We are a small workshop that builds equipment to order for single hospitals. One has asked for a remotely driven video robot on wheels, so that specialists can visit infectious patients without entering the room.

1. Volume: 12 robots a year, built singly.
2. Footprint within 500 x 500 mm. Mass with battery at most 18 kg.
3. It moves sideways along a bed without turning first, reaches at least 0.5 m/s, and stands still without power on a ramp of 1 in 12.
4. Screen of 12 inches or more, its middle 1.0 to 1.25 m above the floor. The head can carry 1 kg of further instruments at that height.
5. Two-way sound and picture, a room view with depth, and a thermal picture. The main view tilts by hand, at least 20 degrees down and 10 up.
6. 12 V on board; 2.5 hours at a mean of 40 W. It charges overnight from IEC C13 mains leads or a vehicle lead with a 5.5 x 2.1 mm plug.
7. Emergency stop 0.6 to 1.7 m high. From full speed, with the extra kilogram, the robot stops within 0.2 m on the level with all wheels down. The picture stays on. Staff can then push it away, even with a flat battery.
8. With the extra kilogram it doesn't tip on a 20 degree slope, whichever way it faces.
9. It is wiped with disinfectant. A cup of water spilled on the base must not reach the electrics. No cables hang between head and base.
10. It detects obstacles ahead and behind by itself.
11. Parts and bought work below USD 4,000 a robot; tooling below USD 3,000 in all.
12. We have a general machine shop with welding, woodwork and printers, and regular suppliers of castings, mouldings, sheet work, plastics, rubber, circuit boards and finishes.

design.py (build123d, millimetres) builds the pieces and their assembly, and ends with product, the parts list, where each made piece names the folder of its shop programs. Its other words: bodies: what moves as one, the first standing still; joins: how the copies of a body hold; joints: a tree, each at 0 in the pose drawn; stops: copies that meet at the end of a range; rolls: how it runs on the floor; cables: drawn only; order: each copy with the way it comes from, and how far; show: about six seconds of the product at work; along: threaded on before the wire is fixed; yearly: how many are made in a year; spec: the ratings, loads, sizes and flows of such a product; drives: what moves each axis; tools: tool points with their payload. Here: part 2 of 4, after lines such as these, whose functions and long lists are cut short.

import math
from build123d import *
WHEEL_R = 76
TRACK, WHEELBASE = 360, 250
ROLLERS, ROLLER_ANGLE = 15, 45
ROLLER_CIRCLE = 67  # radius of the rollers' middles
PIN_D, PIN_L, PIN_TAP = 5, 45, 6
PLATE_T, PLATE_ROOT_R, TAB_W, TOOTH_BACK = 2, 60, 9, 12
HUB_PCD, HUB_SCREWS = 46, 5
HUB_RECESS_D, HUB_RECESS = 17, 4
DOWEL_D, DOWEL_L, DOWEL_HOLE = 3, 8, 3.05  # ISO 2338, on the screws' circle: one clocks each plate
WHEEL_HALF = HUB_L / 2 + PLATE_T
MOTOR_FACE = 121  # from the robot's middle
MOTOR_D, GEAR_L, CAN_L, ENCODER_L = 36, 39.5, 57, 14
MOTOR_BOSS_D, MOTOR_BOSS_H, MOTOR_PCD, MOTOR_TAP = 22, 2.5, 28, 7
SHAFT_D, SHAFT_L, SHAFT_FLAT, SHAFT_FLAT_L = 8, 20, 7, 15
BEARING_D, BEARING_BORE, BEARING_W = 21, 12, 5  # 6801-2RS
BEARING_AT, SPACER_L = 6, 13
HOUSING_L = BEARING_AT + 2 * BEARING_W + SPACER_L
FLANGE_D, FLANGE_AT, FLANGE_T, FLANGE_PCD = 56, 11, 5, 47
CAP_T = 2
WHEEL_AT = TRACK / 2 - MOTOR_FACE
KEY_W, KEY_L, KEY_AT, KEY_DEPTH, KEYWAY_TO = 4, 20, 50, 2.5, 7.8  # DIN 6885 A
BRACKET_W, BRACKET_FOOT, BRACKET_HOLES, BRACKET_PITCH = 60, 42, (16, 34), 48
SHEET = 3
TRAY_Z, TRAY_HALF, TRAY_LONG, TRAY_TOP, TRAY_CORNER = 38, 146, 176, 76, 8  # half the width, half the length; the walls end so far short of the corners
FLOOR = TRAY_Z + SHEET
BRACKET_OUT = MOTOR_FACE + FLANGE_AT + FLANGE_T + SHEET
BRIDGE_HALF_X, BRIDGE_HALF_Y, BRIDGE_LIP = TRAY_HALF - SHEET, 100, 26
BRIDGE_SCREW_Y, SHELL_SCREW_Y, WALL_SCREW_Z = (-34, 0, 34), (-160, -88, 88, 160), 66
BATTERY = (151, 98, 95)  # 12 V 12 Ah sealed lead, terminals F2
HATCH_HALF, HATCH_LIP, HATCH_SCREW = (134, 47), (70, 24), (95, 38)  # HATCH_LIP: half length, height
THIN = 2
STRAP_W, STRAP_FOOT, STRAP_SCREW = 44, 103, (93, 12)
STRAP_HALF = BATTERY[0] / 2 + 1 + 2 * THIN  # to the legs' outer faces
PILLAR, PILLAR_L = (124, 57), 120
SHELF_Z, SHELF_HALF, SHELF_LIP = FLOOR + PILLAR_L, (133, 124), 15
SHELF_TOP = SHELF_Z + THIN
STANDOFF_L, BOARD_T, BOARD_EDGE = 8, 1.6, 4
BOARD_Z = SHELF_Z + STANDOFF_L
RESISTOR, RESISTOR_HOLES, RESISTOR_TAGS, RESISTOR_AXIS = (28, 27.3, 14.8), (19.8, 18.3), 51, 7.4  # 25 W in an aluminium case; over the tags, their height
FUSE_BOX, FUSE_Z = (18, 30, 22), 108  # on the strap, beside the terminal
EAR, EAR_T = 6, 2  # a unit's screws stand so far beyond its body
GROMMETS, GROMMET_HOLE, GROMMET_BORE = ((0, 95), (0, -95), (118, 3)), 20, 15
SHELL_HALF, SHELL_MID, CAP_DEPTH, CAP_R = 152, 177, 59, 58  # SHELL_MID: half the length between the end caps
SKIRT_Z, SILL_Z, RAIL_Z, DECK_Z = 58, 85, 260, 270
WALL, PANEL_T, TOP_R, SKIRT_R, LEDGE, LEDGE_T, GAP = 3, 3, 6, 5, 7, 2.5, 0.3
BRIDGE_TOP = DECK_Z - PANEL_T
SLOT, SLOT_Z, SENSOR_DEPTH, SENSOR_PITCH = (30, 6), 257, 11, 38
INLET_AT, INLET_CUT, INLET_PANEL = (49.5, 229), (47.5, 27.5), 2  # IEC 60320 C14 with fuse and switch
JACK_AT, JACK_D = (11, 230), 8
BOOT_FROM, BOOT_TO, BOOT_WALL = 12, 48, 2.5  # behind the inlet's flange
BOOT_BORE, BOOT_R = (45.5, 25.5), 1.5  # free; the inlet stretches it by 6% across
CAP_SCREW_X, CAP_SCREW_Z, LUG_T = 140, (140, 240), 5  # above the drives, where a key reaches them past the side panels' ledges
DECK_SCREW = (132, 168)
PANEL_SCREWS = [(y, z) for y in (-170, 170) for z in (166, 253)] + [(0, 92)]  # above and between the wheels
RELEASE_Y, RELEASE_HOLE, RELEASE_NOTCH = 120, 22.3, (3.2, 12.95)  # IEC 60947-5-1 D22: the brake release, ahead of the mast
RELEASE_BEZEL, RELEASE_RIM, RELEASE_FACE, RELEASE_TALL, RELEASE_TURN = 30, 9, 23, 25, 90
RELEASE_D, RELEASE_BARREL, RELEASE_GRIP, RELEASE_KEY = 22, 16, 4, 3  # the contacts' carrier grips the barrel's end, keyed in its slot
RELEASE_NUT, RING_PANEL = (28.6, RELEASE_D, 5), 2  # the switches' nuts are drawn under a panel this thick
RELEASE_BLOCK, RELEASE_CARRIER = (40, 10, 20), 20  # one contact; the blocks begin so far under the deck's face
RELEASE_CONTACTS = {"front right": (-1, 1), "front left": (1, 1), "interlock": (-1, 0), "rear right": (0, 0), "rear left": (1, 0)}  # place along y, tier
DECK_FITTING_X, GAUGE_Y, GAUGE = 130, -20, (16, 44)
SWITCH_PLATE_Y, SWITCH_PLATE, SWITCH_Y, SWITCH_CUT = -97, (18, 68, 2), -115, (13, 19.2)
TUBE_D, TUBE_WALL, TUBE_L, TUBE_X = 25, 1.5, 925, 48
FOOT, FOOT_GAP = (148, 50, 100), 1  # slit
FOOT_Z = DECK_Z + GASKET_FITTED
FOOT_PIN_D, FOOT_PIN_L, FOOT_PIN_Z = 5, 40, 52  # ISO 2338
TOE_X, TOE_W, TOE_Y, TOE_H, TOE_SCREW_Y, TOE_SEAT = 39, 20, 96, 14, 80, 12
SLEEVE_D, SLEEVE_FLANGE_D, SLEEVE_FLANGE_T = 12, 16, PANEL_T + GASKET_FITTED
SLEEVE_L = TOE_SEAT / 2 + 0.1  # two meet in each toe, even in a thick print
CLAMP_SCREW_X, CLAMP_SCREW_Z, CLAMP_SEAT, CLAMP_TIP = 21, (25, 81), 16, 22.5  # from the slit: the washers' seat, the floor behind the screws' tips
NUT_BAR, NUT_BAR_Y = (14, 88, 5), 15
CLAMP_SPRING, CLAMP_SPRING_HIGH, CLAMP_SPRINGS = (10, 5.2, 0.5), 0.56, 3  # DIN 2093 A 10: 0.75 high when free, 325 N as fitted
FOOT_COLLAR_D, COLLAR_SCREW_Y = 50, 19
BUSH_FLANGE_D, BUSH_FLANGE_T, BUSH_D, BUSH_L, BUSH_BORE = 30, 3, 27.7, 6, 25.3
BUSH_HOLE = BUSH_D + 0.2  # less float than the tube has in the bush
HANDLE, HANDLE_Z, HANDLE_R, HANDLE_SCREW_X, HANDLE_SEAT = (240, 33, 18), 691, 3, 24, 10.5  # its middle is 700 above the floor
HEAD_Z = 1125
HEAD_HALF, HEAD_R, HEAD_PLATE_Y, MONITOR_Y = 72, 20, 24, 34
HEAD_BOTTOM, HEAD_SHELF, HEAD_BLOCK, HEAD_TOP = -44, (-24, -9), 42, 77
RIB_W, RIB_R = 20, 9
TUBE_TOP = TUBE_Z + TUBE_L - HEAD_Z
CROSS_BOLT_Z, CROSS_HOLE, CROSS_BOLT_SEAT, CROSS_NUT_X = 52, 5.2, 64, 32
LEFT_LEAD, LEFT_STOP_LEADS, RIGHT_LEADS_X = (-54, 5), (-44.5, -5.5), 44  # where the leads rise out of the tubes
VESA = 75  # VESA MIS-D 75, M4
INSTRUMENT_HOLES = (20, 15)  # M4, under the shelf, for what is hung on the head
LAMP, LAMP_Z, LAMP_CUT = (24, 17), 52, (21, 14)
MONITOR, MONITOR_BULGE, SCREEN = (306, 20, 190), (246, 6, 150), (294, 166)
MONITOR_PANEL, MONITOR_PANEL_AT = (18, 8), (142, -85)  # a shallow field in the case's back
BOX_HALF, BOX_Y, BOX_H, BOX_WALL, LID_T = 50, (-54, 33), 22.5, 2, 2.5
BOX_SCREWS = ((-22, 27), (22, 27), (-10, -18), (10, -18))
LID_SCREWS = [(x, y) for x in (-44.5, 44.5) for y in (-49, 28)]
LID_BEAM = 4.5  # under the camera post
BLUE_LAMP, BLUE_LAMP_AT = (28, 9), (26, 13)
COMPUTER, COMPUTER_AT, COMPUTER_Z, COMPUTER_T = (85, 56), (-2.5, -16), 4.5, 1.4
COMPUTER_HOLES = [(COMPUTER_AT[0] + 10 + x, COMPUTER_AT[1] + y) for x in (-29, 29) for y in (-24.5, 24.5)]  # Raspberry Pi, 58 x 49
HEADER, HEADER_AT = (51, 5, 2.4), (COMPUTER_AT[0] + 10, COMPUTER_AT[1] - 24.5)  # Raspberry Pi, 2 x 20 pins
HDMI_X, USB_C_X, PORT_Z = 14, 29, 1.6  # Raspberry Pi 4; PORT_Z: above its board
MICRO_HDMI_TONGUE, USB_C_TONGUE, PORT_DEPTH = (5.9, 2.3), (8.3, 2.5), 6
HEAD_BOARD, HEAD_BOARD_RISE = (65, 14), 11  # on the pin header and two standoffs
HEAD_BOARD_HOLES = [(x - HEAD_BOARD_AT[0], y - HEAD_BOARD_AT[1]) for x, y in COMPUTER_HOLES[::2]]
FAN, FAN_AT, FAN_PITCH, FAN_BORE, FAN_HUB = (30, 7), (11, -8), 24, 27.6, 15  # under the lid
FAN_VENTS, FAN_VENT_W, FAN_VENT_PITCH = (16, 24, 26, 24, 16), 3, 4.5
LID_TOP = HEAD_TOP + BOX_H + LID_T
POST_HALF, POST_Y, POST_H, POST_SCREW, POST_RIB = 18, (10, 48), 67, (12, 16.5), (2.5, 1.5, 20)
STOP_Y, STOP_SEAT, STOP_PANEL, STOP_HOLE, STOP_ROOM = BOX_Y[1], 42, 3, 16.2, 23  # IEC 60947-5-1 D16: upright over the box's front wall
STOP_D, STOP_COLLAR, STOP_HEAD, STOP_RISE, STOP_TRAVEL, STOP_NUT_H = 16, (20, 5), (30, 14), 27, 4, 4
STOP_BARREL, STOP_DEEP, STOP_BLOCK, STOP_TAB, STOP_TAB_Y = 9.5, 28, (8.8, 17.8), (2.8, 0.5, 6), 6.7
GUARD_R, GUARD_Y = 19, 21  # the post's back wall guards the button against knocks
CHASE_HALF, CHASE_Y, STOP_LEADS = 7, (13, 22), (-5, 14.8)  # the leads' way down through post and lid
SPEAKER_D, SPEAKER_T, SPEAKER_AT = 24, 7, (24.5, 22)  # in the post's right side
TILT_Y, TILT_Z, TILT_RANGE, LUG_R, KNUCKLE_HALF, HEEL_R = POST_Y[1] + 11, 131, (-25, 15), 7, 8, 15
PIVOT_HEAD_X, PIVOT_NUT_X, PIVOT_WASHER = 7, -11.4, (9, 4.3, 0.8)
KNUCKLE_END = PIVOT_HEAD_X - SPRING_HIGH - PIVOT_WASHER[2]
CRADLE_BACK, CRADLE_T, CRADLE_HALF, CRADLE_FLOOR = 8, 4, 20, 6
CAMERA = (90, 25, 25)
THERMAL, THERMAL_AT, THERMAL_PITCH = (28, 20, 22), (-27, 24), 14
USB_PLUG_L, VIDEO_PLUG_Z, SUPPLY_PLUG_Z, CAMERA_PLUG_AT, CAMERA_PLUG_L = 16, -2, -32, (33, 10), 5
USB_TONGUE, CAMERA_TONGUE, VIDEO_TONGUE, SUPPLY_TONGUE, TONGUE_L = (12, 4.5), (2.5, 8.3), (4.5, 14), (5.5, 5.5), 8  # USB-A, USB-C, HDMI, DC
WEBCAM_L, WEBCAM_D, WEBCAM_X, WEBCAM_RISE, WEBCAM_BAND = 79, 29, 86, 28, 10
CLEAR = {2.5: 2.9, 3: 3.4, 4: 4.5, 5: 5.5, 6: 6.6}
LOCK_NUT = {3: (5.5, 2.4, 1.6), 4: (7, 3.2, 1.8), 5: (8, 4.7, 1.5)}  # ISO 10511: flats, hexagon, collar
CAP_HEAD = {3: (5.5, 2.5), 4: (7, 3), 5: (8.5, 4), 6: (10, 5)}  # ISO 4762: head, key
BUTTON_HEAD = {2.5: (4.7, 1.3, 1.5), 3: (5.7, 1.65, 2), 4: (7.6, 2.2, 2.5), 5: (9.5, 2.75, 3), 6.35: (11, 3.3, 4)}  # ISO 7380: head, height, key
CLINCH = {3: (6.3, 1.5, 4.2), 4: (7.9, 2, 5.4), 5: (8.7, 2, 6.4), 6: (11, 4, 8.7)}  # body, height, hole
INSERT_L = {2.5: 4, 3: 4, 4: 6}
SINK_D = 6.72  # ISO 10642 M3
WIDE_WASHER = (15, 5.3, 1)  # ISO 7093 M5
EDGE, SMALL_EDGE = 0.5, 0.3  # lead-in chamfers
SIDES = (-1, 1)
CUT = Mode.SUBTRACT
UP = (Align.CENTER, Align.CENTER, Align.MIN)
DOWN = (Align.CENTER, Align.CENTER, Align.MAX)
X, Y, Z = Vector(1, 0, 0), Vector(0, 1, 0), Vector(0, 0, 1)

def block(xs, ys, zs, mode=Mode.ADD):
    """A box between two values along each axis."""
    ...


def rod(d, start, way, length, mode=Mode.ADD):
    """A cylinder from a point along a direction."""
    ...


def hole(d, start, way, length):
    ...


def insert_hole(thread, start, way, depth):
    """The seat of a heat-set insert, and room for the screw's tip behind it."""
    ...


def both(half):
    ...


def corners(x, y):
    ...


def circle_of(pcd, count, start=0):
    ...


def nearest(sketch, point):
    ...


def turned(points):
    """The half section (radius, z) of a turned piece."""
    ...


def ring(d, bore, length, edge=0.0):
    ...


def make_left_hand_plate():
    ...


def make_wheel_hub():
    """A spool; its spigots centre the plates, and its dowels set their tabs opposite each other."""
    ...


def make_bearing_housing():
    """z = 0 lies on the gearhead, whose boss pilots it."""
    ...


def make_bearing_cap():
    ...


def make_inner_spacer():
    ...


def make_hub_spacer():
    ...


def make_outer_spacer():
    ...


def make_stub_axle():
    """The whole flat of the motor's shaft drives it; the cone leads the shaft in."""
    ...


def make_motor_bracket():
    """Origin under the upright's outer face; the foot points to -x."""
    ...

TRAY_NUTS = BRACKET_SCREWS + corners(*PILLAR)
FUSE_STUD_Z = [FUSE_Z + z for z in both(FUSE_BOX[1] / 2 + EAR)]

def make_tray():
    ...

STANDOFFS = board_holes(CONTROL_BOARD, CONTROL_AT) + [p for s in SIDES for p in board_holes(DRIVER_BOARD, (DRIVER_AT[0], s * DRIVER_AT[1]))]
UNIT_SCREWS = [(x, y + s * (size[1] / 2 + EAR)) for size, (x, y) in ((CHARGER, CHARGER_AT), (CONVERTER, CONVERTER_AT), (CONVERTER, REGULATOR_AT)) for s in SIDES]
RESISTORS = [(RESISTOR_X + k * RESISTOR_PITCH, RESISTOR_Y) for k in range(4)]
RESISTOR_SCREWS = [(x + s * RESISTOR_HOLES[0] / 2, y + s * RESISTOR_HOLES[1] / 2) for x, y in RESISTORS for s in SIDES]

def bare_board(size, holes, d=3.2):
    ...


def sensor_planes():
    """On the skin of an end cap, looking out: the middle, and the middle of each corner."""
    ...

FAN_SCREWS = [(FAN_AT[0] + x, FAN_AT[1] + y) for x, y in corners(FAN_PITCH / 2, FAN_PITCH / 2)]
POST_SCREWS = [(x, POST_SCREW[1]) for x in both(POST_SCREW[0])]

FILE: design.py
def make_head_bracket():
    """Monitor plate, shelf, rib and block in one. The origin lies between the tubes, level with the monitor's middle."""
    back = TUBE_X - HEAD_HALF
    with BuildPart() as head:
        with BuildSketch(Plane.XY.offset(HEAD_BOTTOM)) as plan:
            with Locations((0, (back + MONITOR_Y) / 2)):
                Rectangle(2 * HEAD_HALF, MONITOR_Y - back)
            fillet(plan.vertices().group_by(Axis.Y)[0], -back)
        extrude(amount=HEAD_TOP - HEAD_BOTTOM)
        with BuildSketch(Plane.XZ):  # round shoulders
            with Locations((0, (HEAD_TOP + HEAD_BOTTOM) / 2)):
                Rectangle(2 * HEAD_HALF + 10, HEAD_TOP - HEAD_BOTTOM + 10)
                RectangleRounded(2 * HEAD_HALF, HEAD_TOP - HEAD_BOTTOM, HEAD_R, mode=CUT)
        extrude(amount=HEAD_HALF, both=True, mode=CUT)
        with BuildSketch(Plane.XZ.offset(-HEAD_PLATE_Y)) as windows:
            with Locations((RIB_W / 2, HEAD_SHELF[1])):
                Rectangle(HEAD_HALF, HEAD_BLOCK - HEAD_SHELF[1], align=Align.MIN)
            fillet(nearest(windows, (RIB_W / 2, HEAD_BLOCK)), RIB_R)
            mirror(about=Plane.YZ)
            with Locations((0, HEAD_SHELF[0])):
                Rectangle(3 * HEAD_HALF, HEAD_HALF, align=(Align.CENTER, Align.MAX))
        extrude(amount=HEAD_HALF, dir=-Y, mode=CUT)
        for s in SIDES:
            x = s * TUBE_X
            hole(BUSH_HOLE, (x, 0, HEAD_SHELF[0]), Z, HEAD_BLOCK + BUSH_L + 0.5 - HEAD_SHELF[0])
            hole(TUBE_D + 0.4, (x, 0, HEAD_BLOCK), Z, TUBE_TOP + 1 - HEAD_BLOCK)
            hole(CLEAR[5], (s * HEAD_HALF, 0, CROSS_BOLT_Z), -s * X, HEAD_HALF - 20)
            hole(9.5, (s * CROSS_BOLT_SEAT, 0, CROSS_BOLT_Z), s * X, 12)
            block((s * CROSS_NUT_X, s * (CROSS_NUT_X - 6.6)), both(4.15), (CROSS_BOLT_Z - 4.8, TUBE_TOP), CUT)  # the nut drops in from above
        block(both(BOX_HALF - 2.5), (-10, 22), (TUBE_TOP, HEAD_TOP), CUT)  # cable trough
        with BuildSketch(Plane.XY.offset(TUBE_TOP)):  # the monitor's lead goes down by the trough with its plug on, and is laid into this slot
            SlotCenterPoint((-TUBE_X, LEFT_LEAD[1]), LEFT_LEAD, 6)
        extrude(amount=HEAD_TOP - TUBE_TOP, mode=CUT)
        block(both(16), (-10, 22), (HEAD_BLOCK + 3, TUBE_TOP), CUT)
        block(both(LAMP_CUT[0] / 2), (back, -10), (LAMP_Z - LAMP_CUT[1] / 2, LAMP_Z + LAMP_CUT[1] / 2), CUT)
        for x, z in corners(VESA / 2, VESA / 2):
            hole(CLEAR[4], (x, HEAD_PLATE_Y, z), Y, MONITOR_Y - HEAD_PLATE_Y)
        for x, y in corners(*INSTRUMENT_HOLES):
            insert_hole(4, (x, y, HEAD_SHELF[0]), Z, 11)
        for x, y in BOX_SCREWS:
            insert_hole(3, (x, y, HEAD_TOP), -Z, 7.5)
    return head.part


def make_computer_box():
    middle, depth = sum(BOX_Y) / 2, BOX_Y[1] - BOX_Y[0]
    with BuildPart() as box:
        with BuildSketch():
            with Locations((0, middle)):
                RectangleRounded(2 * BOX_HALF, depth, 3)
        extrude(amount=BOX_H)
        block(both(BOX_HALF - BOX_WALL), (BOX_Y[0] + BOX_WALL, BOX_Y[1] - BOX_WALL), (BOX_WALL, BOX_H), CUT)
        for x, y in LID_SCREWS:
            with Locations((x, y, BOX_WALL)):
                Box(8, 8, BOX_H - BOX_WALL, align=UP)
            insert_hole(3, (x, y, BOX_H), -Z, 7)
        for x, y in COMPUTER_HOLES:
            rod(6.5, (x, y, 0), Z, COMPUTER_Z)
            hole(3.5, (x, y, 0), Z, COMPUTER_Z)
        with Locations(*[(x, y, BOX_WALL) for x, y in BOX_SCREWS]):  # sunk, as two lie under the computer
            CounterSinkHole(CLEAR[3] / 2, SINK_D / 2, BOX_WALL, counter_sink_angle=90)
        block((RIGHT_LEADS_X - 3.5, RIGHT_LEADS_X + 3.5), (-9, 10), (0, BOX_WALL), CUT)  # leads from the right tube
        block((-17, -2), (12, 18.5), (0, BOX_WALL), CUT)  # leads of the status lamp and the stop button
        block((-BOX_HALF, BOX_WALL - BOX_HALF), (-23, 23), (COMPUTER_Z + 1, BOX_H), CUT)  # USB sockets, video lead
        with Locations((BLUE_LAMP_AT[0], BOX_Y[0], BLUE_LAMP_AT[1])):
            Box(BLUE_LAMP[0], 2 * BOX_WALL, BLUE_LAMP[1], mode=CUT)
        with Locations((BOX_HALF, COMPUTER_AT[1], BOX_H / 2 + 1)):  # vents
            with GridLocations(0, 6, 1, 8):
                Box(2 * BOX_WALL, 2.5, 12, mode=CUT)
    return box.part


def make_box_lid():
    with BuildPart() as lid:
        with BuildSketch():
            with Locations((0, sum(BOX_Y) / 2)):
                RectangleRounded(2 * BOX_HALF, BOX_Y[1] - BOX_Y[0], 3)
            with Locations((0, sum(POST_Y) / 2)):  # a tongue closes the post from below
                Rectangle(2 * POST_HALF, POST_Y[1] - POST_Y[0])
            for k, length in enumerate(FAN_VENTS, -(len(FAN_VENTS) // 2)):  # the fan's inlet
                with Locations((FAN_AT[0] + k * FAN_VENT_PITCH, FAN_AT[1])):
                    SlotOverall(length, FAN_VENT_W, rotation=90, mode=CUT)
        extrude(amount=LID_T)
        block(both(LID_SCREWS[-1][0] - 4.5), (POST_Y[0], BOX_Y[1] - BOX_WALL - 0.5), (-LID_BEAM, 0))
        block(both(CHASE_HALF), CHASE_Y, (-LID_BEAM, LID_T), CUT)
        for x, y in POST_SCREWS:
            hole(CLEAR[3], (x, y, LID_T), -Z, LID_T + LID_BEAM)
        with Locations(*[(x, y, LID_T) for x, y in LID_SCREWS + FAN_SCREWS]):
            CounterSinkHole(CLEAR[3] / 2, SINK_D / 2, counter_sink_angle=90)
    return lid.part


def make_head_board():
    return bare_board(HEAD_BOARD, HEAD_BOARD_HOLES, 2.7)


def make_camera_post():
    """Stands on z = 0; it holds the stop button, the speaker and the fork of the camera's tilt.

    The button is struck downward, inside the wheelbase: its 20 N from the side would tip the robot.
    """
    axis, room, speaker = TILT_Z - LID_TOP, STOP_SEAT - STOP_PANEL, (POST_HALF, *SPEAKER_AT)
    with BuildPart() as post:
        block(both(POST_HALF), POST_Y, (0, POST_H))
        fillet(post.edges().filter_by(Axis.Z).group_by(Axis.Y)[0], 2)
        block(both(POST_RIB[0] / 2), (POST_Y[0] - POST_RIB[1], POST_Y[0]), (0, POST_RIB[2]))
        block(both(POST_HALF), (GUARD_Y, POST_Y[1]), (STOP_SEAT, POST_H), CUT)
        hole(2 * GUARD_R, (0, STOP_Y, STOP_SEAT), Z, POST_H)
        hole(STOP_HOLE, (0, STOP_Y, room), Z, STOP_PANEL)
        chamfer(post.edges().filter_by(GeomType.CIRCLE).filter_by(lambda e: math.isclose(e.radius, STOP_HOLE / 2)).sort_by(Axis.Z)[-1], SMALL_EDGE)
        for s in SIDES:
            block((s * KNUCKLE_HALF, s * POST_HALF), (POST_Y[1], TILT_Y), (axis - LUG_R, axis + LUG_R))
            rod(2 * LUG_R, (s * KNUCKLE_HALF, TILT_Y, axis), s * X, POST_HALF - KNUCKLE_HALF)
        for x, y in POST_SCREWS:
            insert_hole(3, (x, y, 0), Z, 7)
        hole(4.3, (-POST_HALF, TILT_Y, axis), X, POST_HALF)
        hole(CAP_HEAD[4][0] + 0.3, (0, TILT_Y, axis), X, POST_HALF)  # the pivot screw's head slides through, and presses on the knuckle itself
        with BuildSketch(Plane.YZ.offset(PIVOT_NUT_X)):
            with Locations((TILT_Y, axis)):
                RegularPolygon(3.65, 6, major_radius=False)
        extrude(amount=-POST_HALF, mode=CUT)
        with Locations((0, STOP_Y, 0)):  # the button's nut and contacts go in from below; it is the speaker's back room too
            Box(STOP_ROOM, STOP_ROOM, room, align=UP, mode=CUT)
        block(both(CHASE_HALF), CHASE_Y, (0, room), CUT)
        hole(SPEAKER_D + 0.5, speaker, -X, SPEAKER_T)
        hole(SPEAKER_D - 6, speaker, -X, POST_HALF)
    return post.part


def make_camera_cradle():
    """The origin is on the tilt axis. The knuckle's two heels meet the post at the ends of the range."""
    meet = math.asin((TILT_Y - POST_Y[1]) / HEEL_R)
    low, high = (meet - math.radians(abs(a)) for a in TILT_RANGE)
    low, high = (-HEEL_R * math.sin(low), -HEEL_R * math.cos(low)), (-HEEL_R * math.sin(high), HEEL_R * math.cos(high))
    front, seat = CRADLE_BACK + CRADLE_T, -CAMERA[2] / 2
    with BuildPart() as cradle:
        with BuildSketch(Plane.YZ.offset(-KNUCKLE_HALF)):
            Polygon(low, (CRADLE_BACK, low[1]), (CRADLE_BACK, high[1]), high, align=None)
            Circle(2.15, mode=CUT)
        extrude(amount=KNUCKLE_HALF + KNUCKLE_END)
        with BuildSketch(Plane.XZ.offset(-front)):
            with Locations((0, seat - CRADLE_FLOOR)):
                Rectangle(2 * CRADLE_HALF, CAMERA[2] + CRADLE_FLOOR + 1, align=(Align.CENTER, Align.MIN))
            with Locations((THERMAL_AT[0], THERMAL_AT[1] - 6)):
                RectangleRounded(THERMAL[0], THERMAL[2] + 12, 8)
            with Locations(THERMAL_AT):
                SlotCenterPoint((0, THERMAL[2] / 2), (0, 0), 5, mode=CUT)  # its lead is laid in from above
                with GridLocations(THERMAL_PITCH, 0, 2, 1):
                    Circle(CLEAR[3] / 2, mode=CUT)
        extrude(amount=CRADLE_T, dir=-Y)
        block(both(CRADLE_HALF), (front, front + CAMERA[1]), (seat - CRADLE_FLOOR, seat))
        hole(6.8, (0, front + CAMERA[1] / 2, seat), -Z, CRADLE_FLOOR)  # 1/4-20 UNC tripod screw
    return cradle.part


# ---------------------------------------------------------------- standard parts


def screw_shank(thread, length, key, top, socket):
    Cylinder(thread / 2, length, align=DOWN)
    with Locations((0, 0, top)):
        add(Solid.extrude(Face(Wire.make_polygon(circle_of(key / math.cos(math.pi / 6), 6))), -socket * Z), mode=CUT)


def cap_screw(thread, length):
    head, key = CAP_HEAD[thread]
    with BuildPart() as screw:
        Cylinder(head / 2, thread, align=UP)
        screw_shank(thread, length, key, thread, 0.55 * thread)
    return screw.part


def button_screw(thread, length):
    head, height, key = BUTTON_HEAD[thread]
    with BuildPart() as screw:
        revolve(turned([(0, 0), (head / 2, 0), (head / 2, 0.2 * height), (0.4 * head, 0.6 * height), (0.65 * key, height), (0, height)]), Axis.Z)
        screw_shank(thread, length, key, height, 0.6 * height)
    return screw.part


def sunk_screw(length):
    with BuildPart() as screw:
        Cone(1.5, SINK_D / 2, SINK_D / 2 - 1.5, align=DOWN)
        screw_shank(3, length, 2, 0, 1.1)
    return screw.part


def dowel_pin(d, length):
    with BuildPart() as pin:
        Cylinder(d / 2, length, align=UP)
        chamfer(pin.edges().filter_by(GeomType.CIRCLE), d / 10)
    return pin.part


def pan_screw(d, length, head, height):
    with BuildPart() as screw:
        Cylinder(head / 2, height, align=UP)
        fillet(screw.edges().sort_by(Axis.Z)[-1], height / 2)
        Cylinder(d / 2, length, align=DOWN)
    return screw.part


def hex_nut(thread, flats, height, collar=0.0):
    with BuildPart() as nut:
        with BuildSketch():
            RegularPolygon(flats / 2, 6, major_radius=False)
        extrude(amount=height)
        if collar:
            rod(flats - 0.4, (0, 0, height), Z, collar)
        hole(thread, (0, 0, 0), Z, height + collar)
    return nut.part


def lock_nut(thread):
    return hex_nut(thread, *LOCK_NUT[thread])


def clinch_nut(thread):
    body, height, shank = CLINCH[thread]
    with BuildPart() as nut:
        Cylinder(body / 2, height, align=UP)
        Cylinder(shank / 2, 0.9, align=DOWN)
        hole(thread, (0, 0, height), -Z, height + 0.9)
    return nut.part


def heat_insert(thread):
    with BuildPart() as insert:
        Cylinder(thread / 2 + 0.5, INSERT_L[thread], align=DOWN)
        hole(thread, (0, 0, 0), -Z, INSERT_L[thread])
    return insert.part


def disc_spring(size, high):
    """Pressed to this height; the outer edge stands on z = 0."""
    r, bore, t = size[0] / 2, size[1] / 2, size[2]
    with BuildPart() as spring:
        revolve(turned([(r, 0), (r, t), (bore, high), (bore, high - t)]), Axis.Z)
    return spring.part


def hex_standoff(thread, flats, length, stud, tapped):
    with BuildPart() as standoff:
        with BuildSketch():
            RegularPolygon(flats / 2, 6, major_radius=False)
        extrude(amount=length)
        rod(thread, (0, 0, 0), -Z, stud)
        hole(thread, (0, 0, length), -Z, tapped)
    return standoff.part


def make_key():
    with BuildPart() as key:
        with BuildSketch():
            SlotOverall(KEY_L, KEY_W)
        extrude(amount=KEY_W)
    return key.part


def make_grommet():
    with BuildPart() as grommet:
        for z in (0, -THIN - 2):
            rod(GROMMET_HOLE + 5, (0, 0, z), Z, 2)
        fillet(grommet.edges().filter_by(GeomType.CIRCLE), 0.8)
        rod(GROMMET_HOLE, (0, 0, 0), -Z, THIN)
        hole(GROMMET_BORE, (0, 0, 2), -Z, THIN + 4)
    return grommet.part


def clinch_stud(thread, length):
    with BuildPart() as stud:
        Cylinder(thread / 2, length, align=UP)
    return stud.part


def make_earth_tag():
    with BuildPart() as tag:
        Cylinder(4.25, 0.8, align=UP)
        block(both(1.7), (0, -8), (0, 0.8))
        rod(4, (0, -7, 2), -Y, 8)
        hole(4.3, (0, 0, 0), Z, 0.8)
    return tag.part


# ---------------------------------------------------------------- bought units


def make_gearhead():
    with BuildPart() as gearhead:
        Cylinder(MOTOR_D / 2, GEAR_L, align=DOWN)
        chamfer(gearhead.edges().filter_by(GeomType.CIRCLE), 0.4)
        Cylinder(MOTOR_BOSS_D / 2, MOTOR_BOSS_H, align=UP)
        for x, y in circle_of(MOTOR_PCD, 4, 45):
            hole(3, (x, y, 0), -Z, MOTOR_TAP)
        Cylinder(SHAFT_D / 2 + 0.1, 2 * MOTOR_TAP, mode=CUT)
    return gearhead.part


def make_motor():
    with BuildPart() as motor:
        rod(MOTOR_D - 0.2, (0, 0, -GEAR_L), -Z, CAN_L)
        fillet(motor.edges().group_by(Axis.Z)[0], 1)
    return motor.part


def make_encoder():
    end = -GEAR_L - CAN_L - ENCODER_L
    with BuildPart() as encoder:
        rod(MOTOR_D - 4, (0, 0, end), Z, ENCODER_L)
        fillet(encoder.edges().group_by(Axis.Z)[0], 1)
        block((MOTOR_D / 2 - 4, MOTOR_D / 2 + 3), both(7.5), (end + 1, end + 7))  # six-way keyed socket
        block((MOTOR_D / 2 - 1, MOTOR_D / 2 + 3), both(6.5), (end + 1.8, end + 6.2), CUT)
    return encoder.part


def make_motor_shaft():
    with BuildPart() as shaft:
        rod(SHAFT_D, (0, 0, -MOTOR_TAP), Z, MOTOR_TAP + SHAFT_L)
        chamfer(shaft.edges().group_by(Axis.Z)[-1], 0.4)
        block((SHAFT_FLAT - SHAFT_D / 2, SHAFT_D), both(SHAFT_D), (SHAFT_L - SHAFT_FLAT_L, SHAFT_L), CUT)
    return shaft.part


def make_battery():
    length, _, height = BATTERY
    with BuildPart() as battery:
        Box(*BATTERY, align=UP)
        fillet(battery.edges().filter_by(Axis.Z), 3)
        for y in both(35):
            block((length / 2 - 12, length / 2 - 11), (y - 3.2, y + 3.2), (height, height + 5))
            block((length / 2 - 12, length / 2 - 2), (y - 3.2, y + 3.2), (height + 4.2, height + 5))
    return battery.part


def eared_unit(size, fins=0):
    """A closed unit with a screw ear at each end."""
    width, length, height = size
    with BuildPart() as unit:
        Box(*size, align=UP)
        fillet(unit.edges().filter_by(Axis.Z), 2)
        with BuildSketch():
            SlotOverall(length + 4 * EAR, 2 * EAR, rotation=90)
            with GridLocations(0, length + 2 * EAR, 1, 2):
                Circle(CLEAR[3] / 2, mode=CUT)
        extrude(amount=EAR_T)
        if fins:
            with Locations((0, 0, height)):
                with GridLocations(width / (fins + 1), 0, fins, 1):
                    Box(2.5, length, 4, align=DOWN, mode=CUT)
    return unit.part


def make_brake_resistor():
    """It lies along y, with a foot at two opposite corners."""
    width, length, height = RESISTOR
    with BuildPart() as resistor:
        Box(width / 2, length, height, align=UP)
        chamfer(resistor.edges().filter_by(Axis.Y).group_by(Axis.Z)[-1], 3)
        for s in SIDES:
            x, y = (s * pitch / 2 for pitch in RESISTOR_HOLES)
            block((0, s * width / 2), (2 * y - s * length / 2, s * length / 2), (0, EAR_T))
            hole(3.2, (x, y, 0), Z, EAR_T)
        rod(2.5, (0, -RESISTOR_TAGS / 2, RESISTOR_AXIS), Y, RESISTOR_TAGS)
    return resistor.part


def make_range_sensor():
    """z = 0 is the shell's skin."""
    with BuildPart() as sensor:
        block(both(SLOT[0] / 2 - GAP), both(SLOT[1] / 2 - GAP), (-SENSOR_DEPTH, -2))
        block(both(SENSOR_PITCH / 2 + 3.5), both(4.5), (-SENSOR_DEPTH - BOARD_T, -SENSOR_DEPTH))
        for x in both(8):  # two sockets: the bus runs on to the next sensor
            block((x - 4, x + 4), (-4.5, 2), (-SENSOR_DEPTH - 6, -SENSOR_DEPTH))
        for x in both(SENSOR_PITCH / 2):
            hole(2.4, (x, 0, -SENSOR_DEPTH), -Z, BOARD_T)
    return sensor.part


def make_mains_inlet():
    """The flange seats on z = 0; the switch lies at +y."""
    length, width = INLET_CUT
    pins = [(-7, -15.5), (7, -15.5), (0, -11.5)]
    with BuildPart() as inlet:
        with BuildSketch():
            RectangleRounded(width + 3.5, length + 4, 2)
        extrude(amount=3)
        with BuildSketch():
            RectangleRounded(width - 0.4, length - 0.4, 2.3)
        extrude(amount=-24)
        with BuildSketch(Plane.XY.offset(3)):
            with Locations((0, -13.5)):
                Polygon((-12.3, -8.3), (12.3, -8.3), (12.3, 3.3), (7.3, 8.3), (-7.3, 8.3), (-12.3, 3.3), align=None)
        extrude(amount=-16.5, mode=CUT)
        with Locations(*[(x, y, -14) for x, y in pins]):
            Box(2, 4, 15.5, align=UP)
        with Locations(*[(x, y, -24) for x, y in pins + [(x, 14 + y) for x, y in corners(4, 3.5)]]):
            Box(0.8, 4.8, 16)
        with Locations((0, 14, 3)):
            Box(19.2, 13, 18, mode=CUT)  # the rocker's well
        with BuildSketch(Plane.XZ):  # snaps
            Polygon((width / 2 - 0.5, -INLET_PANEL - 7), (width / 2 + 1, -INLET_PANEL - 0.1), (width / 2 - 0.5, -INLET_PANEL - 0.1), align=None)
            mirror(about=Plane.YZ)
        extrude(amount=4, both=True)
        with BuildSketch(Plane.XY.offset(3)):  # fuse drawer
            Rectangle(24, 8)
            Rectangle(23, 7, mode=CUT)
        extrude(amount=-1.5, mode=CUT)
    return inlet.part


def make_inlet_rocker():
    with BuildPart() as rocker:
        with BuildSketch(Plane.XZ.offset(-14)):
            Polygon((-9.4, -6), (9.4, -6), (9.4, 6.5), (0, 3.8), (-9.4, 3.8), align=None)
        extrude(amount=6.3, both=True)
    return rocker.part


def make_inlet_boot():
    """Pushed onto the inlet's back, it covers the live tabs and the links to the rocker."""
    length, width = BOOT_BORE
    with BuildPart() as boot:
        with BuildSketch(Plane.XY.offset(-BOOT_FROM)):
            RectangleRounded(width + 2 * BOOT_WALL, length + 2 * BOOT_WALL, BOOT_R + BOOT_WALL)
        extrude(amount=BOOT_FROM - BOOT_TO)
        offset(amount=-BOOT_WALL, openings=boot.faces().sort_by(Axis.Z)[-1])
        for x, y in ((-4, 17.5), (4, 17.5), (0, -11.5)):
            hole(3.2, (x, y, -BOOT_TO), Z, BOOT_WALL)
    return boot.part


def make_charge_socket():
    with BuildPart() as socket:
        rod(10, (0, 0, 0), Z, 2)
        rod(JACK_D, (0, 0, 0), -Z, 8)
        rod(6.5, (0, 0, 0), -Z, 13)
        hole(5.6, (0, 0, 2), -Z, 9)
        rod(2.1, (0, 0, 0), -Z, 9)
    return socket.part


def make_main_switch():
    width, length = SWITCH_CUT
    with BuildPart() as switch:
        with BuildSketch():
            RectangleRounded(width + 2, length + 1.8, 1)
        extrude(amount=2)
        Box(width - 0.3, length - 0.3, 12.5, align=DOWN)
        with BuildSketch(Plane.YZ):
            Polygon((length / 2 - 0.2, -8), (length / 2 + 0.55, -2.9), (length / 2 - 0.2, -1.4), align=None)  # snaps
            mirror(about=Plane.YZ)
            Polygon((-8, 1), (8, 1), (8, 5), (0, 2.4), (-8, 2.4), align=None)  # rocker
        extrude(amount=4.5, both=True)
        with Locations((0, 0, -12.5), (0, 7, -12.5)):
            Box(4.8, 0.8, 7.5, align=DOWN)
    return switch.part


def make_battery_gauge():
    with BuildPart() as gauge:
        with BuildSketch():
            RectangleRounded(*GAUGE, 2)
        extrude(amount=2)
        with BuildSketch():
            RectangleRounded(GAUGE[0] - 3.4, GAUGE[1] - 4.4, 1)
        extrude(amount=-PANEL_T)
        with Locations((0, 0, 2)):
            with GridLocations(0, 7, 1, 5):
                Box(8, 4.5, 0.8, mode=CUT)
    return gauge.part


def fixing_ring(d, bore, high):
    """A panel switch's nut, with grips for the ring spanner."""
    with BuildPart() as nut:
        with Locations((0, 0, -RING_PANEL)):
            Cylinder(d / 2, high, align=DOWN)
            Cylinder(bore / 2, high, align=DOWN, mode=CUT)
            with PolarLocations(d / 2, 12):
                Cylinder(d / 20, high, align=DOWN, mode=CUT)
    return nut.part


def make_stop_body():
    with BuildPart() as body:
        Cylinder(STOP_COLLAR[0] / 2, STOP_COLLAR[1], align=UP)
        fillet(body.edges().group_by(Axis.Z)[-1], 1.2)
        Cylinder(STOP_D / 2, STOP_BARREL, align=DOWN)
        hole(13.4, (0, 0, STOP_COLLAR[1]), -Z, STOP_TRAVEL + 1)  # the head's stem slides here
    return body.part


def make_stop_head():
    d, high = STOP_HEAD
    with BuildPart() as head:
        rod(d, (0, 0, STOP_RISE), -Z, high)
        fillet(head.edges().group_by(Axis.Z)[-1], high / 2)
        fillet(head.edges().group_by(Axis.Z)[0], 1.5)
        rod(13.2, (0, 0, STOP_COLLAR[1] - 1), Z, high)
    return head.part


def make_stop_contacts():
    """A block with two solder tabs for each channel."""
    width, length = STOP_BLOCK
    with BuildPart() as contacts:
        with Locations((0, 0, -STOP_BARREL)):
            Box(STOP_COLLAR[0], STOP_COLLAR[0], 6, align=DOWN)
        fillet(contacts.edges().filter_by(Axis.Z), 2)
        for s in SIDES:
            block((s * GAP / 2, s * (width - GAP / 2)), both(length / 2), (-STOP_DEEP, -STOP_BARREL))
        with Locations(*[(x, y, -STOP_DEEP) for x, y in corners(width / 2, STOP_TAB_Y)]):
            Box(*STOP_TAB, align=DOWN)
    return contacts.part


def make_release_head():
    with BuildPart() as head:
        Cylinder(RELEASE_BEZEL / 2, RELEASE_RIM, align=UP)
        chamfer(head.edges().group_by(Axis.Z)[-1], 1.5)
        Cylinder(RELEASE_D / 2, RELEASE_BARREL, align=DOWN)
        block((0, RELEASE_NOTCH[1] - 0.45), both(1.5), (-1.6, 0))  # the lug in the hole's notch
        hole(RELEASE_FACE + GAP, (0, 0, 2), Z, RELEASE_RIM)
        hole(16, (0, 0, -2), -Z, RELEASE_BARREL)
        block(both(RELEASE_D), both(RELEASE_KEY / 2), (-RELEASE_BARREL, RELEASE_GRIP - RELEASE_BARREL), CUT)
    return head.part


def make_release_handle():
    with BuildPart() as handle:
        rod(RELEASE_FACE, (0, 0, 2), Z, RELEASE_RIM - 1.5)
        with BuildSketch(Plane.XY.offset(RELEASE_RIM + GAP)):
            RectangleRounded(27, 8, 3.5, rotation=RELEASE_TURN / 2)
        extrude(amount=RELEASE_TALL - RELEASE_RIM - GAP, taper=3)
        fillet(handle.edges().group_by(Axis.Z)[-1], 0.8)
    return handle.part


def release_terminal(contact, end):
    """Where a wire enters a contact block, at its left (-1) or right (1) end."""
    (length, width, high), (place, tier) = RELEASE_BLOCK, RELEASE_CONTACTS[contact]
    return Vector(end * length / 2, place * width, -RELEASE_CARRIER - (tier + 0.75) * high)


def make_release_contacts():
    """The carrier clips off the barrel with its wires on, so that the deck comes free."""
    length, width, high = RELEASE_BLOCK
    with BuildPart() as contacts:
        block(both(17), both(1.5 * width), (-RELEASE_CARRIER, RELEASE_GRIP - RELEASE_BARREL))
        hole(RELEASE_D + 0.1, (0, 0, -RELEASE_BARREL), Z, RELEASE_GRIP)
        block(both(17), both(RELEASE_KEY / 2 - 0.05), (-RELEASE_BARREL, RELEASE_GRIP - RELEASE_BARREL - GAP))
        for contact in RELEASE_CONTACTS:
            with Locations(release_terminal(contact, 0) + high / 4 * Z):
                Box(length, width - 0.2, high)
            for end in SIDES:
                hole(3, release_terminal(contact, end), -end * X, 4)
    return contacts.part

def make_monitor():
    """The origin is the middle of the VESA pattern; the screen faces +y."""
    width, depth, height = MONITOR
    back = MONITOR_BULGE[1]
    with BuildPart() as monitor:
        block(both(width / 2), (back, depth), both(height / 2))
        fillet(monitor.edges().filter_by(Axis.Y), 3)
        with BuildSketch(Plane.XZ):
            RectangleRounded(MONITOR_BULGE[0], MONITOR_BULGE[2], 10)
        extrude(amount=back, dir=Y)
        chamfer(monitor.edges().group_by(Axis.Y)[0], back - 2)
        block(both(SCREEN[0] / 2 + 1.2), (depth - 1.5, depth), (2.8 - SCREEN[1] / 2, 5.2 + SCREEN[1] / 2), CUT)
        for x, z in corners(VESA / 2, VESA / 2):
            hole(4, (x, 0, z), Y, 8)
        for z in (-54, -60, -66):  # vents
            block(both(30), (0, 1.5), (z - 1, z + 1), CUT)
        with Locations((MONITOR_PANEL_AT[0], back, MONITOR_PANEL_AT[1])):
            Box(MONITOR_PANEL[0], 1.2, MONITOR_PANEL[1], mode=CUT)
        for x, z in corners(width / 2 - 12, height / 2 - 22):  # case screws
            hole(5, (x, back, z), Y, 2)
        hole(7, (112, 0, -54), Y, 1)
        for z, (thick, wide) in ((VIDEO_PLUG_Z, VIDEO_TONGUE), (SUPPLY_PLUG_Z, SUPPLY_TONGUE)):
            with Locations((-width / 2, (back + depth) / 2, z)):
                Box(2 * TONGUE_L, thick, wide, mode=CUT)
    return monitor.part


def make_screen():
    with BuildPart() as screen:
        block(both(SCREEN[0] / 2), (MONITOR[1] - 1.5, MONITOR[1] - 0.5), (4 - SCREEN[1] / 2, 4 + SCREEN[1] / 2))
    return screen.part


def make_video_sockets():
    back, x = MONITOR_BULGE[1], -133
    with BuildPart() as sockets:
        block((x - 1, x + 1), (back - 0.4, back), (-35, 18))
        block((x - 3, x + 3), (back - 4, back), (9, 28))
        for z in (-11, -23, -35):
            rod(7, (x, back, z), -Y, 5)
            hole(3.5, (x, back - 5, z), Y, 4)
    return sockets.part


def plug(width, height, length, tongue):
    """A lead's moulded plug; its tongue goes into the socket below z = 0."""
    with BuildPart() as body:
        with BuildSketch():
            RectangleRounded(width, height, min(width, height) / 3)
        extrude(amount=length)
        chamfer(body.edges().group_by(Axis.Z)[-1], 1)
        Box(*tongue, TONGUE_L, align=DOWN)
    return body.part


def angled_plug(xs, depth, tongue):
    """A plug whose lead leaves sideways; its tongue goes into the socket behind y = 0."""
    with BuildPart() as body:
        block(xs, (0, depth), both(3.5))
        fillet(body.edges().filter_by(Axis.Z).group_by(Axis.Y)[-1], 1)
        block(both(tongue[0] / 2), (-PORT_DEPTH, 0), both(tongue[1] / 2))
    return body.part


def make_fan_frame():
    """Its inlet lies on z = 0; it blows toward -z."""
    side, depth = FAN
    with BuildPart() as frame:
        with BuildSketch():
            RectangleRounded(side, side, 2.5)
            Circle(FAN_BORE / 2, mode=CUT)
            with GridLocations(FAN_PITCH, FAN_PITCH, 2, 2):
                Circle(1.6, mode=CUT)
        extrude(amount=-depth)
        with BuildSketch(Plane.XY.offset(-depth)):  # the motor's base and its struts
            Circle(FAN_HUB / 2)
            with PolarLocations(FAN_BORE / 4 + 0.5, 3, 90):
                Rectangle(FAN_BORE / 2, 2)
        extrude(amount=1.2)
        rod(3, (0, 0, -depth), Z, depth - 2)
    return frame.part


def make_fan_rotor():
    top, height = -0.5, FAN[1] - 2
    with BuildPart() as rotor:
        rod(FAN_HUB, (0, 0, top), -Z, height)
        with Locations((0, 0, top - height / 2)):
            with PolarLocations((FAN_BORE + FAN_HUB) / 4 - 1, 7):
                Box((FAN_BORE - FAN_HUB) / 2 + 0.4, 5.5, 0.6, rotation=(40, 0, 0))
        hole(3.1, (0, 0, top - 1.4), -Z, height)
    return rotor.part


def make_computer():
    """Underside on z = 0, in the box's x and y."""
    with BuildPart() as board:
        with BuildSketch():
            with Locations(COMPUTER_AT):
                RectangleRounded(*COMPUTER, 3)
            with Locations(*COMPUTER_HOLES):
                Circle(1.35, mode=CUT)
        extrude(amount=COMPUTER_T)
    return board.part


def make_computer_sockets():
    left, front, top = COMPUTER_AT[0] - COMPUTER[0] / 2, COMPUTER_AT[1] + COMPUTER[1] / 2, COMPUTER_T
    with BuildPart() as sockets:
        block((left + 2, 32), (front - 47, front - 7), (top, top + 0.4))  # the chips
        for y in (9, 27):
            block((left - 2.5, left + 15), (front - y - 7, front - y + 7), (top, top + 16))  # USB
            with Locations((left - 2.5, front - y, top + 4), (left - 2.5, front - y, top + 12)):
                Box(2 * TONGUE_L, *USB_TONGUE, mode=CUT)
        block((left - 2.5, left + 19), (front - 53.7, front - 37.7), (top, top + 13.5))  # network
        for x, tongue in ((USB_C_X, USB_C_TONGUE), (HDMI_X, MICRO_HDMI_TONGUE), (0.5, MICRO_HDMI_TONGUE)):  # supply, video
            block((x - tongue[0] / 2 - 0.4, x + tongue[0] / 2 + 0.4), (front - 8, front), (top, top + 2 * PORT_Z))
            with Locations((x, front, top + PORT_Z)):
                Box(tongue[0], 2 * PORT_DEPTH, tongue[1], mode=CUT)
        block((-17, 32), (HEADER_AT[1], front - 46), (top, top + 0.4))
        with Locations((*HEADER_AT, top)):  # the header's pins stand inside the head board's socket and aren't drawn
            Box(*HEADER, align=UP)
        for x in range(4, 20, 3):
            block((x, x + 1.2), (front - 40, front - 24), (top, top + 7))  # heat sink
    return sockets.part


def make_lamp():
    with BuildPart() as lamp:
        with BuildSketch():
            RectangleRounded(*LAMP, 3)
        extrude(amount=3)
        fillet(lamp.edges().group_by(Axis.Z)[-1], 1.5)
        Box(LAMP_CUT[0] - GAP, LAMP_CUT[1] - GAP, 16, align=DOWN)
    return lamp.part


def make_blue_lamp():
    with BuildPart() as lamp:
        Box(BLUE_LAMP[0] - 0.5, BLUE_LAMP[1] - 0.5, BOX_WALL, align=UP)
        Box(BLUE_LAMP[0] + 0.5, BLUE_LAMP[1] + 3, 2.5, align=DOWN)
    return lamp.part


def make_speaker():
    with BuildPart() as speaker:
        r = SPEAKER_D / 2
        revolve(turned([(0, 0), (r, 0), (r, SPEAKER_T), (r - 1.5, SPEAKER_T), (4, SPEAKER_T - 2.5), (0, SPEAKER_T - 1.5)]), Axis.Z)
    return speaker.part


def make_bar_camera():
    """Its back lies on y = 0."""
    with BuildPart() as camera:
        with BuildSketch(Plane.XZ):
            RectangleRounded(CAMERA[0], CAMERA[2], 6)
        extrude(amount=CAMERA[1], dir=Y)
        for x, d in ((-30, 9), (-8, 7), (18, 9), (33, 11)):
            hole(d, (x, CAMERA[1], 0), -Y, 1.5)
        hole(6.35, (0, CAMERA[1] / 2, -CAMERA[2] / 2), Z, 6)  # 1/4-20 UNC
        with Locations((*CAMERA_PLUG_AT, CAMERA[2] / 2)):
            Box(*CAMERA_TONGUE, TONGUE_L, align=DOWN, mode=CUT)
    return camera.part


def make_thermal_camera():
    with BuildPart() as camera:
        with BuildSketch(Plane.XZ):
            RectangleRounded(THERMAL[0], THERMAL[2], 8)
        extrude(amount=THERMAL[1], dir=Y)
        rod(15, (0, THERMAL[1], 0), Y, 5)
        hole(10, (0, THERMAL[1] + 5, 0), -Y, 2)
        for x in both(THERMAL_PITCH / 2):
            hole(3, (x, 0, 0), Y, 6)
    return camera.part


def make_webcam():
    """The origin is on the monitor's top edge, midway through its thickness, under the camera."""
    half, r = WEBCAM_L / 2, WEBCAM_D / 2
    with BuildPart() as webcam:
        with BuildSketch(Plane.XY.offset(WEBCAM_RISE)):
            with BuildLine():
                ThreePointArc((half, 4), (0, r), (-half, 4))
                Polyline((-half, 4), (-half, 0), (half, 0), (half, 4))
            make_face()
        revolve(axis=Axis((0, 0, WEBCAM_RISE), X))
        rod(WEBCAM_D + 2, (-WEBCAM_BAND / 2, 0, WEBCAM_RISE), X, WEBCAM_BAND)  # the band in which it swivels
        rod(12, (0, 0, 3), Z, WEBCAM_RISE - 6)
        rod(20, (0, 0, WEBCAM_RISE), Y, r + 4)
        hole(13, (0, r + 4, WEBCAM_RISE), -Y, 2)
    return webcam.part


def make_webcam_clip():
    jaw = (MONITOR[1] - MONITOR_BULGE[1]) / 2
    with BuildPart() as clip:
        block(both(13), both(jaw + 3), (-16, 3))
        fillet(clip.edges().filter_by(Axis.X).group_by(Axis.Z)[-1], 2)
        block(both(13), both(jaw), (-16, 0), CUT)
        block(both(13), (0, jaw + 3), (-16, -6), CUT)
    return clip.part


# ---------------------------------------------------------------- where the copies stand


def at(point, way=Z, x=None):
    """A place whose z axis points this way."""
    return Location(Plane(origin=point, x_dir=x, z_dir=way))


def way_of(place):
    return Plane(place).z_dir


def flat(points, z, way=Z):
    return [at((x, y, z), way) for x, y in points]


FLIP = Rot(180, 0, 0)
WHEELS = {"rear left": (-1, -1), "rear right": (1, -1), "front right": (1, 1), "front left": (-1, 1)}
HANDS = [-sx * sy for sx, sy in WHEELS.values()]  # seen from above, the top rollers form an X
DRIVES = [at((sx * MOTOR_FACE, sy * WHEELBASE / 2, WHEEL_R), sx * X, Z) for sx, sy in WHEELS.values()]
HUBS = [drive * Pos(0, 0, WHEEL_AT) for drive in DRIVES]  # x points up through the key; a roller stands on the floor
WHEEL_FACES = [[hub * Rot(0, 0, 180) * turn * Pos(0, 0, -WHEEL_HALF) for turn in (Pos(), FLIP)] for hub in HUBS]
ROLLER_PLACES = [hub * Rot(0, 0, 180 + 360 * k / ROLLERS) * Pos(ROLLER_CIRCLE, 0, 0) * Rot(-hand * ROLLER_ANGLE, 0, 0) for hub, hand in zip(HUBS, HANDS) for k in range(ROLLERS)]


def on_drives(*places):
    return [drive * place for drive in DRIVES for place in places]


CAPS = [Pos(0, -SHELL_MID, 0), Rot(0, 0, 180) * Pos(0, -SHELL_MID, 0)]
SENSORS = [cap * Location(plane) for cap in CAPS for plane in sensor_planes()]
REAR = -SHELL_MID - CAP_DEPTH
INLET = at((INLET_AT[0], REAR, INLET_AT[1]), -Y, -Z)
RELEASE = Pos(0, RELEASE_Y, DECK_Z)
STOP = Pos(0, STOP_Y, HEAD_Z + LID_TOP + STOP_SEAT)
SPEAKER = at((POST_HALF - SPEAKER_T, SPEAKER_AT[0], HEAD_Z + LID_TOP + SPEAKER_AT[1]), X)
HEAD = Pos(0, 0, HEAD_Z)
BOX = Pos(0, 0, HEAD_Z + HEAD_TOP)
TILT = Pos(0, TILT_Y, HEAD_Z + TILT_Z)
CAMERA_Y = CRADLE_BACK + CRADLE_T
SCREEN_AT = Pos(0, MONITOR_Y, HEAD_Z)
MONITOR_EDGE_Y = MONITOR_Y + (MONITOR[1] + MONITOR_BULGE[1]) / 2
WEBCAM = Pos(WEBCAM_X, MONITOR_EDGE_Y, HEAD_Z + MONITOR[2] / 2)
USB_X = COMPUTER_AT[0] - COMPUTER[0] / 2 - 2.5
USB = [(COMPUTER_AT[1] + COMPUTER[1] / 2 - y, HEAD_Z + HEAD_TOP + COMPUTER_Z + COMPUTER_T + z) for y, z in ((9, 12), (27, 12), (27, 4))]
COMPUTER_TOP = HEAD_Z + HEAD_TOP + COMPUTER_Z + COMPUTER_T
HEAD_BOARD_Z = COMPUTER_TOP + HEAD_BOARD_RISE
HDMI_PORT, USB_C_PORT = (Vector(x, COMPUTER_AT[1] + COMPUTER[1] / 2, COMPUTER_TOP + PORT_Z) for x in (HDMI_X, USB_C_X))
FAN_PLACE = BOX * Pos(*FAN_AT, BOX_H)
FUSE = at((STRAP_HALF, 0, FUSE_Z), X, Y)
FOOT_TOP = FOOT_Z + FOOT[2]
SIDE_WALLS = [(s, y) for s in SIDES for y in SHELL_SCREW_Y]
CAP_JOINTS = [(x, s, z) for s in SIDES for x in both(CAP_SCREW_X) for z in CAP_SCREW_Z]
CLAMP_JOINTS = [(x, FOOT_Z + z) for x in both(CLAMP_SCREW_X) for z in CLAMP_SCREW_Z]
CLAMP_STACK = CLAMP_SEAT + WIDE_WASHER[2]

PLACES = {
    "Roller screw": [roller * turn * Pos(0, 0, PIN_L / 2 + PLATE_T) for roller in ROLLER_PLACES for turn in (Pos(), FLIP)],
    "Hub screw": [face * Pos(x, y, 0) * FLIP for faces in WHEEL_FACES for face in faces for x, y in circle_of(HUB_PCD, HUB_SCREWS)],
    "Plate dowel": [face * Pos(-HUB_PCD / 2, 0, DOWEL_L) * FLIP for faces in WHEEL_FACES for face in faces],
    "Axle screw": on_drives(Pos(0, 0, WHEEL_AT + WHEEL_HALF - HUB_RECESS + 1)),
    "Motor screw": on_drives(*flat(circle_of(MOTOR_PCD, 4, 45), HOUSING_L + CAP_T)),
    "Flange screw": on_drives(*flat(circle_of(FLANGE_PCD, 4, 45), FLANGE_AT + FLANGE_T + SHEET)),
    "Bracket screw": flat([(sx * (BRACKET_OUT - x), sy * WHEELBASE / 2 + y) for sx, sy in WHEELS.values() for x in BRACKET_HOLES for y in both(BRACKET_PITCH / 2)], FLOOR + SHEET),
    "Tray nut": flat(TRAY_NUTS, TRAY_Z, -Z) + [at((s * (TRAY_HALF - SHEET), y, WALL_SCREW_Z), -s * X) for s, y in SIDE_WALLS]
    + flat(corners(*HATCH_SCREW), FLOOR),
    "Hatch screw": flat(corners(*HATCH_SCREW), TRAY_Z - SHEET, -Z),
    "Strap nut": flat(corners(*STRAP_SCREW), TRAY_Z - SHEET, -Z),
    "Strap screw": flat(corners(*STRAP_SCREW), TRAY_Z + THIN),
    "Fuse stud": [at((STRAP_HALF - THIN, 0, z), X) for z in FUSE_STUD_Z],
    "Fuse nut": [at((STRAP_HALF + EAR_T, 0, z), X, Y) for z in FUSE_STUD_Z],
    "Pillar": flat(corners(*PILLAR), FLOOR),
    "Shelf screw": flat(corners(*PILLAR), SHELF_TOP),
    "Standoff": flat(STANDOFFS, SHELF_Z),
    "Board screw": flat(STANDOFFS, BOARD_Z + BOARD_T),
    "Shelf nut": flat(UNIT_SCREWS + RESISTOR_SCREWS, SHELF_Z, -Z),
    "Unit screw": flat(UNIT_SCREWS, SHELF_TOP + EAR_T),
    "Brake resistor": flat(RESISTORS, SHELF_TOP),
    "Resistor screw": flat(RESISTOR_SCREWS, SHELF_TOP + EAR_T),
    "Grommet": flat(GROMMETS, SHELF_TOP),
    "Leg nut": [at((s * (BRIDGE_HALF_X - SHEET), y, WALL_SCREW_Z), -s * X) for s in SIDES for y in BRIDGE_SCREW_Y],
    "Bridge screw": [at((s * TRAY_HALF, y, WALL_SCREW_Z), s * X) for s in SIDES for y in BRIDGE_SCREW_Y],
    "Mast nut": flat(corners(TOE_X, TOE_SCREW_Y), BRIDGE_TOP - SHEET, -Z),
    **{name: [at((s * (SHELL_HALF + out), y, z), s * X) for s in SIDES for y, z in PANEL_SCREWS]
       for name, out in (("Panel insert", -WALL), ("Panel washer", 0), ("Panel screw", 0.5))},
    "Cap insert": [at((x, s * SHELL_MID, z), -s * Y) for x, s, z in CAP_JOINTS],
    "Cap screw": [at((x, s * (SHELL_MID - LUG_T), z), -s * Y) for x, s, z in CAP_JOINTS],
    "Sensor screw": [sensor * Pos(x, 0, -SENSOR_DEPTH - BOARD_T) * FLIP for sensor in SENSORS for x in both(SENSOR_PITCH / 2)],
    "Shell screw": [at((s * (SHELL_HALF - 2.2), y, WALL_SCREW_Z), s * X) for s, y in SIDE_WALLS],
    "Deck insert": flat(corners(*DECK_SCREW), BRIDGE_TOP),
    "Deck washer": flat(corners(*DECK_SCREW), DECK_Z),
    "Deck screw": flat(corners(*DECK_SCREW), DECK_Z + 0.5),
    "Nut bar": [at((x, -NUT_BAR_Y, FOOT_Z), -Y, X) for x in both(CLAMP_SCREW_X)],
    "Clamp washer": [at((x, CLAMP_SEAT, z), Y) for x, z in CLAMP_JOINTS],
    "Clamp spring": [at((x, CLAMP_STACK + (k + k % 2) * CLAMP_SPRING_HIGH, z), (-1) ** k * Y) for k in range(CLAMP_SPRINGS) for x, z in CLAMP_JOINTS],
    "Clamp screw": [at((x, CLAMP_STACK + CLAMP_SPRINGS * CLAMP_SPRING_HIGH, z), Y) for x, z in CLAMP_JOINTS],
    "Foot pin": [at((x - FOOT_PIN_L / 2, 0, FOOT_Z + FOOT_PIN_Z), X) for x in both(TUBE_X)],
    "Toe sleeve": flat(corners(TOE_X, TOE_SCREW_Y), FOOT_Z + 2 * SLEEVE_L, -Z) + flat(corners(TOE_X, TOE_SCREW_Y), FOOT_Z),
    "Toe screw": flat(corners(TOE_X, TOE_SCREW_Y), FOOT_Z + 2 * SLEEVE_L + SLEEVE_FLANGE_T),
    "Collar insert": flat(corners(TUBE_X, COLLAR_SCREW_Y), FOOT_TOP),
    "Collar screw": flat(corners(TUBE_X, COLLAR_SCREW_Y), FOOT_TOP + SHEET),
    "Head bush": [at((x, 0, HEAD_Z + z), way) for x in both(TUBE_X) for z, way in ((HEAD_BLOCK, Z), (HEAD_SHELF[1], -Z), (HEAD_SHELF[0], Z))],
    "VESA screw": [at((x, HEAD_PLATE_Y, HEAD_Z + z), -Y) for x, z in corners(VESA / 2, VESA / 2)],
    "Handle screw": [at((s * HANDLE_SCREW_X, s * HANDLE_SEAT, HANDLE_Z + HANDLE[2] / 2), s * Y) for s in SIDES],
    "Instrument insert": flat(corners(*INSTRUMENT_HOLES), HEAD_Z + HEAD_SHELF[0], -Z),
    "Cross bolt": [at((s * CROSS_BOLT_SEAT, 0, HEAD_Z + CROSS_BOLT_Z), s * X) for s in SIDES],
    "Cross nut": [at((s * CROSS_NUT_X, 0, HEAD_Z + CROSS_BOLT_Z), -s * X, Z) for s in SIDES],
    "Box insert": flat(BOX_SCREWS, HEAD_Z + HEAD_TOP),
    "Box screw": flat(BOX_SCREWS, HEAD_Z + HEAD_TOP + BOX_WALL),
    "Computer insert": flat(COMPUTER_HOLES, HEAD_Z + HEAD_TOP + COMPUTER_Z),
    "Computer screw": flat(COMPUTER_HOLES[1::2], COMPUTER_TOP) + flat(COMPUTER_HOLES[::2], HEAD_BOARD_Z + BOARD_T),
    "Head standoff": flat(COMPUTER_HOLES[::2], COMPUTER_TOP),
    "Fan screw": flat(FAN_SCREWS, HEAD_Z + LID_TOP),
    "Fan nut": flat(FAN_SCREWS, FAN_PLACE.position.Z - FAN[1], -Z),
    "Lid insert": flat(LID_SCREWS, HEAD_Z + LID_TOP - LID_T),
    "Lid screw": flat(LID_SCREWS, HEAD_Z + LID_TOP),
    "Post insert": flat(POST_SCREWS, HEAD_Z + LID_TOP, -Z),
    "Post screw": flat(POST_SCREWS, HEAD_Z + LID_TOP - LID_T - LID_BEAM, -Z),
    "Thermal screw": [TILT * at((THERMAL_AT[0] + x, CRADLE_BACK, THERMAL_AT[1]), -Y) for x in both(THERMAL_PITCH / 2)],
    "USB plug": [at((USB_X, y, z), -X, Y) for y, z in USB],
}


def copies(name, piece):
    return [place * piece for place in PLACES[name]]


def each(places, piece):
    return [place * piece for place in places]


if __name__ == "__main__":
    button_m3x6, button_m3x8, button_m4x8, button_m4x10 = button_screw(3, 6), button_screw(3, 8), button_screw(4, 8), button_screw(4, 10)
    insert_m3, washer_m3, wide_washer = heat_insert(3), ring(7, 3.2, 0.5), ring(*WIDE_WASHER)
    bearings = on_drives(Pos(0, 0, BEARING_AT), Pos(0, 0, HOUSING_L - BEARING_W))
    assembly = Compound(children=[
        Pos(0, 0, TRAY_Z) * make_tray(),  # Tray-1
        *copies("Tray nut", clinch_nut(4)),  # Tray nut
        *each([at((sx * BRACKET_OUT, sy * WHEELBASE / 2, FLOOR), Z, sx * X) for sx, sy in WHEELS.values()], make_motor_bracket()),  # Motor bracket
        *copies("Bracket screw", cap_screw(4, 10)),  # Bracket screw
        *each(DRIVES, make_gearhead()),  # Gearhead
        *each(DRIVES, make_motor()),  # Motor
        *each(DRIVES, make_encoder()),  # Encoder
        *each(DRIVES, make_motor_shaft()),  # Motor shaft
        *each(DRIVES, make_bearing_housing()),  # Bearing housing
        *each(bearings, ring(BEARING_D, 15.4, BEARING_W, 0.3)),  # Bearing outer ring
        *each(bearings, ring(14.9, BEARING_BORE, BEARING_W)),  # Bearing inner ring
        *each(on_drives(Pos(0, 0, BEARING_AT + BEARING_W)), make_outer_spacer()),  # Outer spacer
        *each(on_drives(Pos(0, 0, BEARING_AT + BEARING_W)), make_inner_spacer()),  # Inner spacer
        *each(on_drives(Pos(0, 0, HOUSING_L)), make_hub_spacer()),  # Hub spacer
        *each(on_drives(Pos(0, 0, HOUSING_L)), make_bearing_cap()),  # Bearing cap
        *copies("Motor screw", cap_screw(3, 35)),  # Motor screw
        *copies("Flange screw", button_m4x8),  # Flange screw
        *each(DRIVES, make_stub_axle()),  # Stub axle
        *each(on_drives(at((BEARING_BORE / 2 - KEY_DEPTH, 0, KEY_AT), X, Z)), make_key()),  # Key
        *each(HUBS, make_wheel_hub()),  # Wheel hub
        *each([face for faces, hand in zip(WHEEL_FACES, HANDS) if hand < 0 for face in faces], make_left_hand_plate()),  # Left hand plate
